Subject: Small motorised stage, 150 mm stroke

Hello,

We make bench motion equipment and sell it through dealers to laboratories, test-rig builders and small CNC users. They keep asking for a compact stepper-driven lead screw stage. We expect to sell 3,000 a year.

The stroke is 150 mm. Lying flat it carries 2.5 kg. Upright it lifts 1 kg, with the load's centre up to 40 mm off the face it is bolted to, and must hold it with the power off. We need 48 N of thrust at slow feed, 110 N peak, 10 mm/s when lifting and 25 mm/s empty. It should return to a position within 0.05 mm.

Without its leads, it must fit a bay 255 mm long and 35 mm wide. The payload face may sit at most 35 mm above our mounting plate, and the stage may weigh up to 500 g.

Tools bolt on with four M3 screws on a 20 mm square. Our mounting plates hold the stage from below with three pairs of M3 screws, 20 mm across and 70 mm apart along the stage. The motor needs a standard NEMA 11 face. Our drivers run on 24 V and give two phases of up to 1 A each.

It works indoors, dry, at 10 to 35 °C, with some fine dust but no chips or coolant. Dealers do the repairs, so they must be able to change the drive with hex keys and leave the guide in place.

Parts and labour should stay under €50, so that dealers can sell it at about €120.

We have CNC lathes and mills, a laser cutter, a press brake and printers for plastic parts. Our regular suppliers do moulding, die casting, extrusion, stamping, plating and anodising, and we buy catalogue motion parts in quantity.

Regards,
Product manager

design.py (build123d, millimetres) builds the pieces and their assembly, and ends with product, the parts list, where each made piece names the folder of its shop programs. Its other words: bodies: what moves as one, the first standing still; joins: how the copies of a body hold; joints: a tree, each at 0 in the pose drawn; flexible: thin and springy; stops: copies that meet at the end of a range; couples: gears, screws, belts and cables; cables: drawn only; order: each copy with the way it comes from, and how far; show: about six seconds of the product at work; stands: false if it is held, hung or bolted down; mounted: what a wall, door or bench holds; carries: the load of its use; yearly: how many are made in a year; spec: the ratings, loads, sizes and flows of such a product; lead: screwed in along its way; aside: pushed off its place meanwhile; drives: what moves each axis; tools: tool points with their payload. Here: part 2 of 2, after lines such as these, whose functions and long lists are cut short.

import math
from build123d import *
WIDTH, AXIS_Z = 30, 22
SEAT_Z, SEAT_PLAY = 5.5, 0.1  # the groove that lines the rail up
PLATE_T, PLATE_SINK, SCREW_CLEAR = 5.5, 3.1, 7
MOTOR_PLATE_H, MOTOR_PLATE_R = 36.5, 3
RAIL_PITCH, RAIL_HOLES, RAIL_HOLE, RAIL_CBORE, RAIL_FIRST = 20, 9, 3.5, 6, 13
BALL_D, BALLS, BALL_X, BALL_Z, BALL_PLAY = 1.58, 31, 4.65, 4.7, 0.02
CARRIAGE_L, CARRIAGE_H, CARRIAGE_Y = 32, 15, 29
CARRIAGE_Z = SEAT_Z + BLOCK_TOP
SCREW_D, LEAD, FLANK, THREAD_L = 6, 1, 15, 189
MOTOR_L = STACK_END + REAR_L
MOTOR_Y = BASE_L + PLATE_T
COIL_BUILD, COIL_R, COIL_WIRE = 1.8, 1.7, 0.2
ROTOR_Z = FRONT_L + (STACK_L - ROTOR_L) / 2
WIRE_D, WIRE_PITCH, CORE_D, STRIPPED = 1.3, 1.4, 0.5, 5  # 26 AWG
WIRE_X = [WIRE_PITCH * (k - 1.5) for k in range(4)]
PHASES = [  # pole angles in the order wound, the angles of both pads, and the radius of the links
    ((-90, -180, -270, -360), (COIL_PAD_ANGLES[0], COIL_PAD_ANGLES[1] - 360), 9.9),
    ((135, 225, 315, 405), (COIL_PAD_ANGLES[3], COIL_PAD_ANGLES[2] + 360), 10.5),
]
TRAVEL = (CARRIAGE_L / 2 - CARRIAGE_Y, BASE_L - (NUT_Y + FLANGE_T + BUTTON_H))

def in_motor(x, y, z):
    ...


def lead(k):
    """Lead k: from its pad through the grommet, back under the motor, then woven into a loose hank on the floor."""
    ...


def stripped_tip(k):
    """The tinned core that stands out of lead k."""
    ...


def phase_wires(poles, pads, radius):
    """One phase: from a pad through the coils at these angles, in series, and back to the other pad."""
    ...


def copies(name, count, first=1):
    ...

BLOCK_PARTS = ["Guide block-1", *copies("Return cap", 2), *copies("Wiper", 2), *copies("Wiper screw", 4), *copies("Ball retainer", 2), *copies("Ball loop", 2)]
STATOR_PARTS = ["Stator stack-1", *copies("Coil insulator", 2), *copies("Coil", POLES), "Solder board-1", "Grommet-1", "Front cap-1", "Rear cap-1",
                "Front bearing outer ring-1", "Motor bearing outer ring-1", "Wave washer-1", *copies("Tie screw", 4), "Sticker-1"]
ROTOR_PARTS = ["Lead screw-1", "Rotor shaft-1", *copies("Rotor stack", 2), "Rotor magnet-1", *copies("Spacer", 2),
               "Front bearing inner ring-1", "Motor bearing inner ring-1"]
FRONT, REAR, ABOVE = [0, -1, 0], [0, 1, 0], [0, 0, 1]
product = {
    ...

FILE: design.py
    # The screws of plates, rail, carriage, nut and motor go in with removable threadlocker, which isn't listed
    "joins": [
        *[[dowel, "Base-1", "press"] for dowel in copies("Dowel", 4)],
        ["End bearing outer ring-1", "End plate-1", "glue"],
        # Inside the motor, with a retaining compound for 175 C; the peak thrust loads it to 1 MPa
        ["Front bearing outer ring-1", "Front cap-1", "glue"], ["Front bearing inner ring-1", "Rotor shaft-1", "glue"],
        ["Lead screw-1", "Rotor shaft-1", "glue"], ["Motor bearing inner ring-1", "Rotor shaft-1", "glue"],
        ["Rotor stack-1", "Rotor shaft-1", "glue"], ["Rotor stack-2", "Rotor shaft-1", "glue"],
        ["Solder board-1", "Coil insulator-2", "glue"],  # two pegs locate it, and epoxy holds it on the rim
        ["Sticker-1", "Stator stack-1", "glue"],
    ],
    "joints": [
        {"name": "travel", "type": "slide", "on": "frame", "moves": "carriage", "at": [0, CARRIAGE_Y, SEAT_Z + BALL_Z], "axis": REAR, "range": list(TRAVEL)},
        {"name": "screw", "type": "hinge", "on": "frame", "moves": "rotor", "at": in_motor(0, 0, ROTOR_Z), "axis": REAR},
    ],
    "stops": [
        {"joint": "travel", "at": TRAVEL[0], "between": ["Carriage-1", "End plate-1"]},
        {"joint": "travel", "at": TRAVEL[1], "between": ["Nut screw-1", "Motor plate-1"]},
    ],
    # The screw drives the carriage; the couple is listed from the travel, which has the range
    "couples": [{"follows": "screw", "drive": "travel", "ratio": -360 / LEAD, "between": ["Lead screw-1", "Nut-1"]}],
    # The screw runs in PTFE grease, with a friction of 0.12 at most: 0.5 N mm for each newton, and 2 N mm for the bearings.
    # So 30 N mm running gives 55 N, and 70 N mm holding 135 N. The thrust falls with speed: 25 N at 10 mm/s, 15 N at 15 and none past 25.
    # Rated is the thrust at low speed, peak that at holding torque, and speed the most without a load to lift
    "drives": [{"joint": "travel", "by": ["Stator stack-1", "Rotor stack-1"], "rated": 48, "peak": 110, "speed": 25}],
    "tools": [{"on": "Carriage-1", "at": [0, CARRIAGE_Y, CARRIAGE_Z + CARRIAGE_H], "payload_kg": 2.5}],
    # Supply: the host's 24 V current-regulating driver, 0.67 A a phase; the host's stop button cuts that driver.
    # Phase A: red and blue leads, 26 AWG, through the solder board to four coils in series, 5.8 ohm.
    # Phase B: green and black leads, likewise, to the four coils between them.
    # The stage has no brake, encoder, switch, guard or fan: the screw locks itself, and the host counts steps and covers the travel.
    "cables": [
        *[{"d": WIRE_D, "finish": colour, "through": lead(k)} for k, colour in enumerate(("#d0283c plastic", "#2a3f96 plastic", "#1e8c96 plastic", "black plastic"))],
        *[{"d": CORE_D, "finish": "tin", "through": stripped_tip(k)} for k in range(len(WIRE_X))],
        *[{"d": COIL_WIRE, "finish": "copper", "through": way} for phase in PHASES for way in phase_wires(*phase)],
    ],
    "order": [
        {"group": "drive", "steps": [
            {"put": [*STATOR_PARTS, *ROTOR_PARTS]},
            {"put": ["Motor plate-1"], "from": FRONT, "travel": 200},
            {"put": [*copies("Bright motor screw", 2), *copies("Black motor screw", 2)], "from": FRONT, "travel": 15},
            {"put": ["Nut-1"], "from": FRONT, "travel": 55, "lead": LEAD, "at": [0, 0, AXIS_Z]},
        ]},
        {"group": "end", "steps": [
            {"put": ["End plate-1"]},
            {"put": ["End bearing outer ring-1", "End bearing inner ring-1"], "from": REAR, "travel": 10},
        ]},
        {"put": ["Base-1"]},
        {"put": copies("Dowel", 2), "from": FRONT, "travel": 10},
        {"put": copies("Dowel", 2, 3), "from": REAR, "travel": 10},
        {"put": ["Rail-1", *BLOCK_PARTS], "from": ABOVE, "travel": 20},
        {"put": copies("Rail screw", RAIL_HOLES - 2, 3), "from": ABOVE, "travel": 20},
        {"put": copies("Rail screw", 2), "from": ABOVE, "travel": 20, "aside": {part: [0, 3 * RAIL_PITCH, 0] for part in BLOCK_PARTS}},
        {"put": ["Carriage-1"], "from": ABOVE, "travel": 20},
        {"put": copies("Carriage screw", 4), "from": ABOVE, "travel": 20},
        {"put": ["@drive"], "from": REAR, "travel": 200},  # the screw passes through the carriage, and the plate goes onto its dowels
        {"put": copies("Plate screw", 2, 3), "from": REAR, "travel": 45},
        {"put": ["@end"], "from": FRONT, "travel": 15},
        {"put": copies("Plate screw", 2), "from": FRONT, "travel": 15},
        # Last, with the screw held at both ends. These go in loosely; the carriage is run to a key's length from the motor,
        # where the screw centres the floating nut, and there they are tightened. Then screw and rail are greased.
        {"put": copies("Nut screw", 2), "from": REAR, "travel": 15},
    ],
    "show": [
        {"move": {"travel": 80}, "seconds": 4, "steady": True},
        {"move": {"travel": 40}, "seconds": 2, "steady": True},
    ],
    "carries": [{"on": ["Carriage-1"], "newtons": 25}, {"on": ["Carriage-1"], "newtons": 10, "way": REAR}],
    "stands": False,  # in use the base is bolted to the host from below
    "mounted": ["Base-1"],
    "spec": {
        "grams": 430,
        "volts": 24,
        "work": [{"drive": "screw", "by": "motor", "out": "travel", "travel": LEAD, "newtons": 10, "rated": 30}],
        "size": [WIDTH, PLATE_T + MOTOR_Y + MOTOR_L, MOTOR_PLATE_H],
        "mates": [["Carriage-1", "holes 20"], ["Motor plate-1", "NEMA 11"]],
    },
}
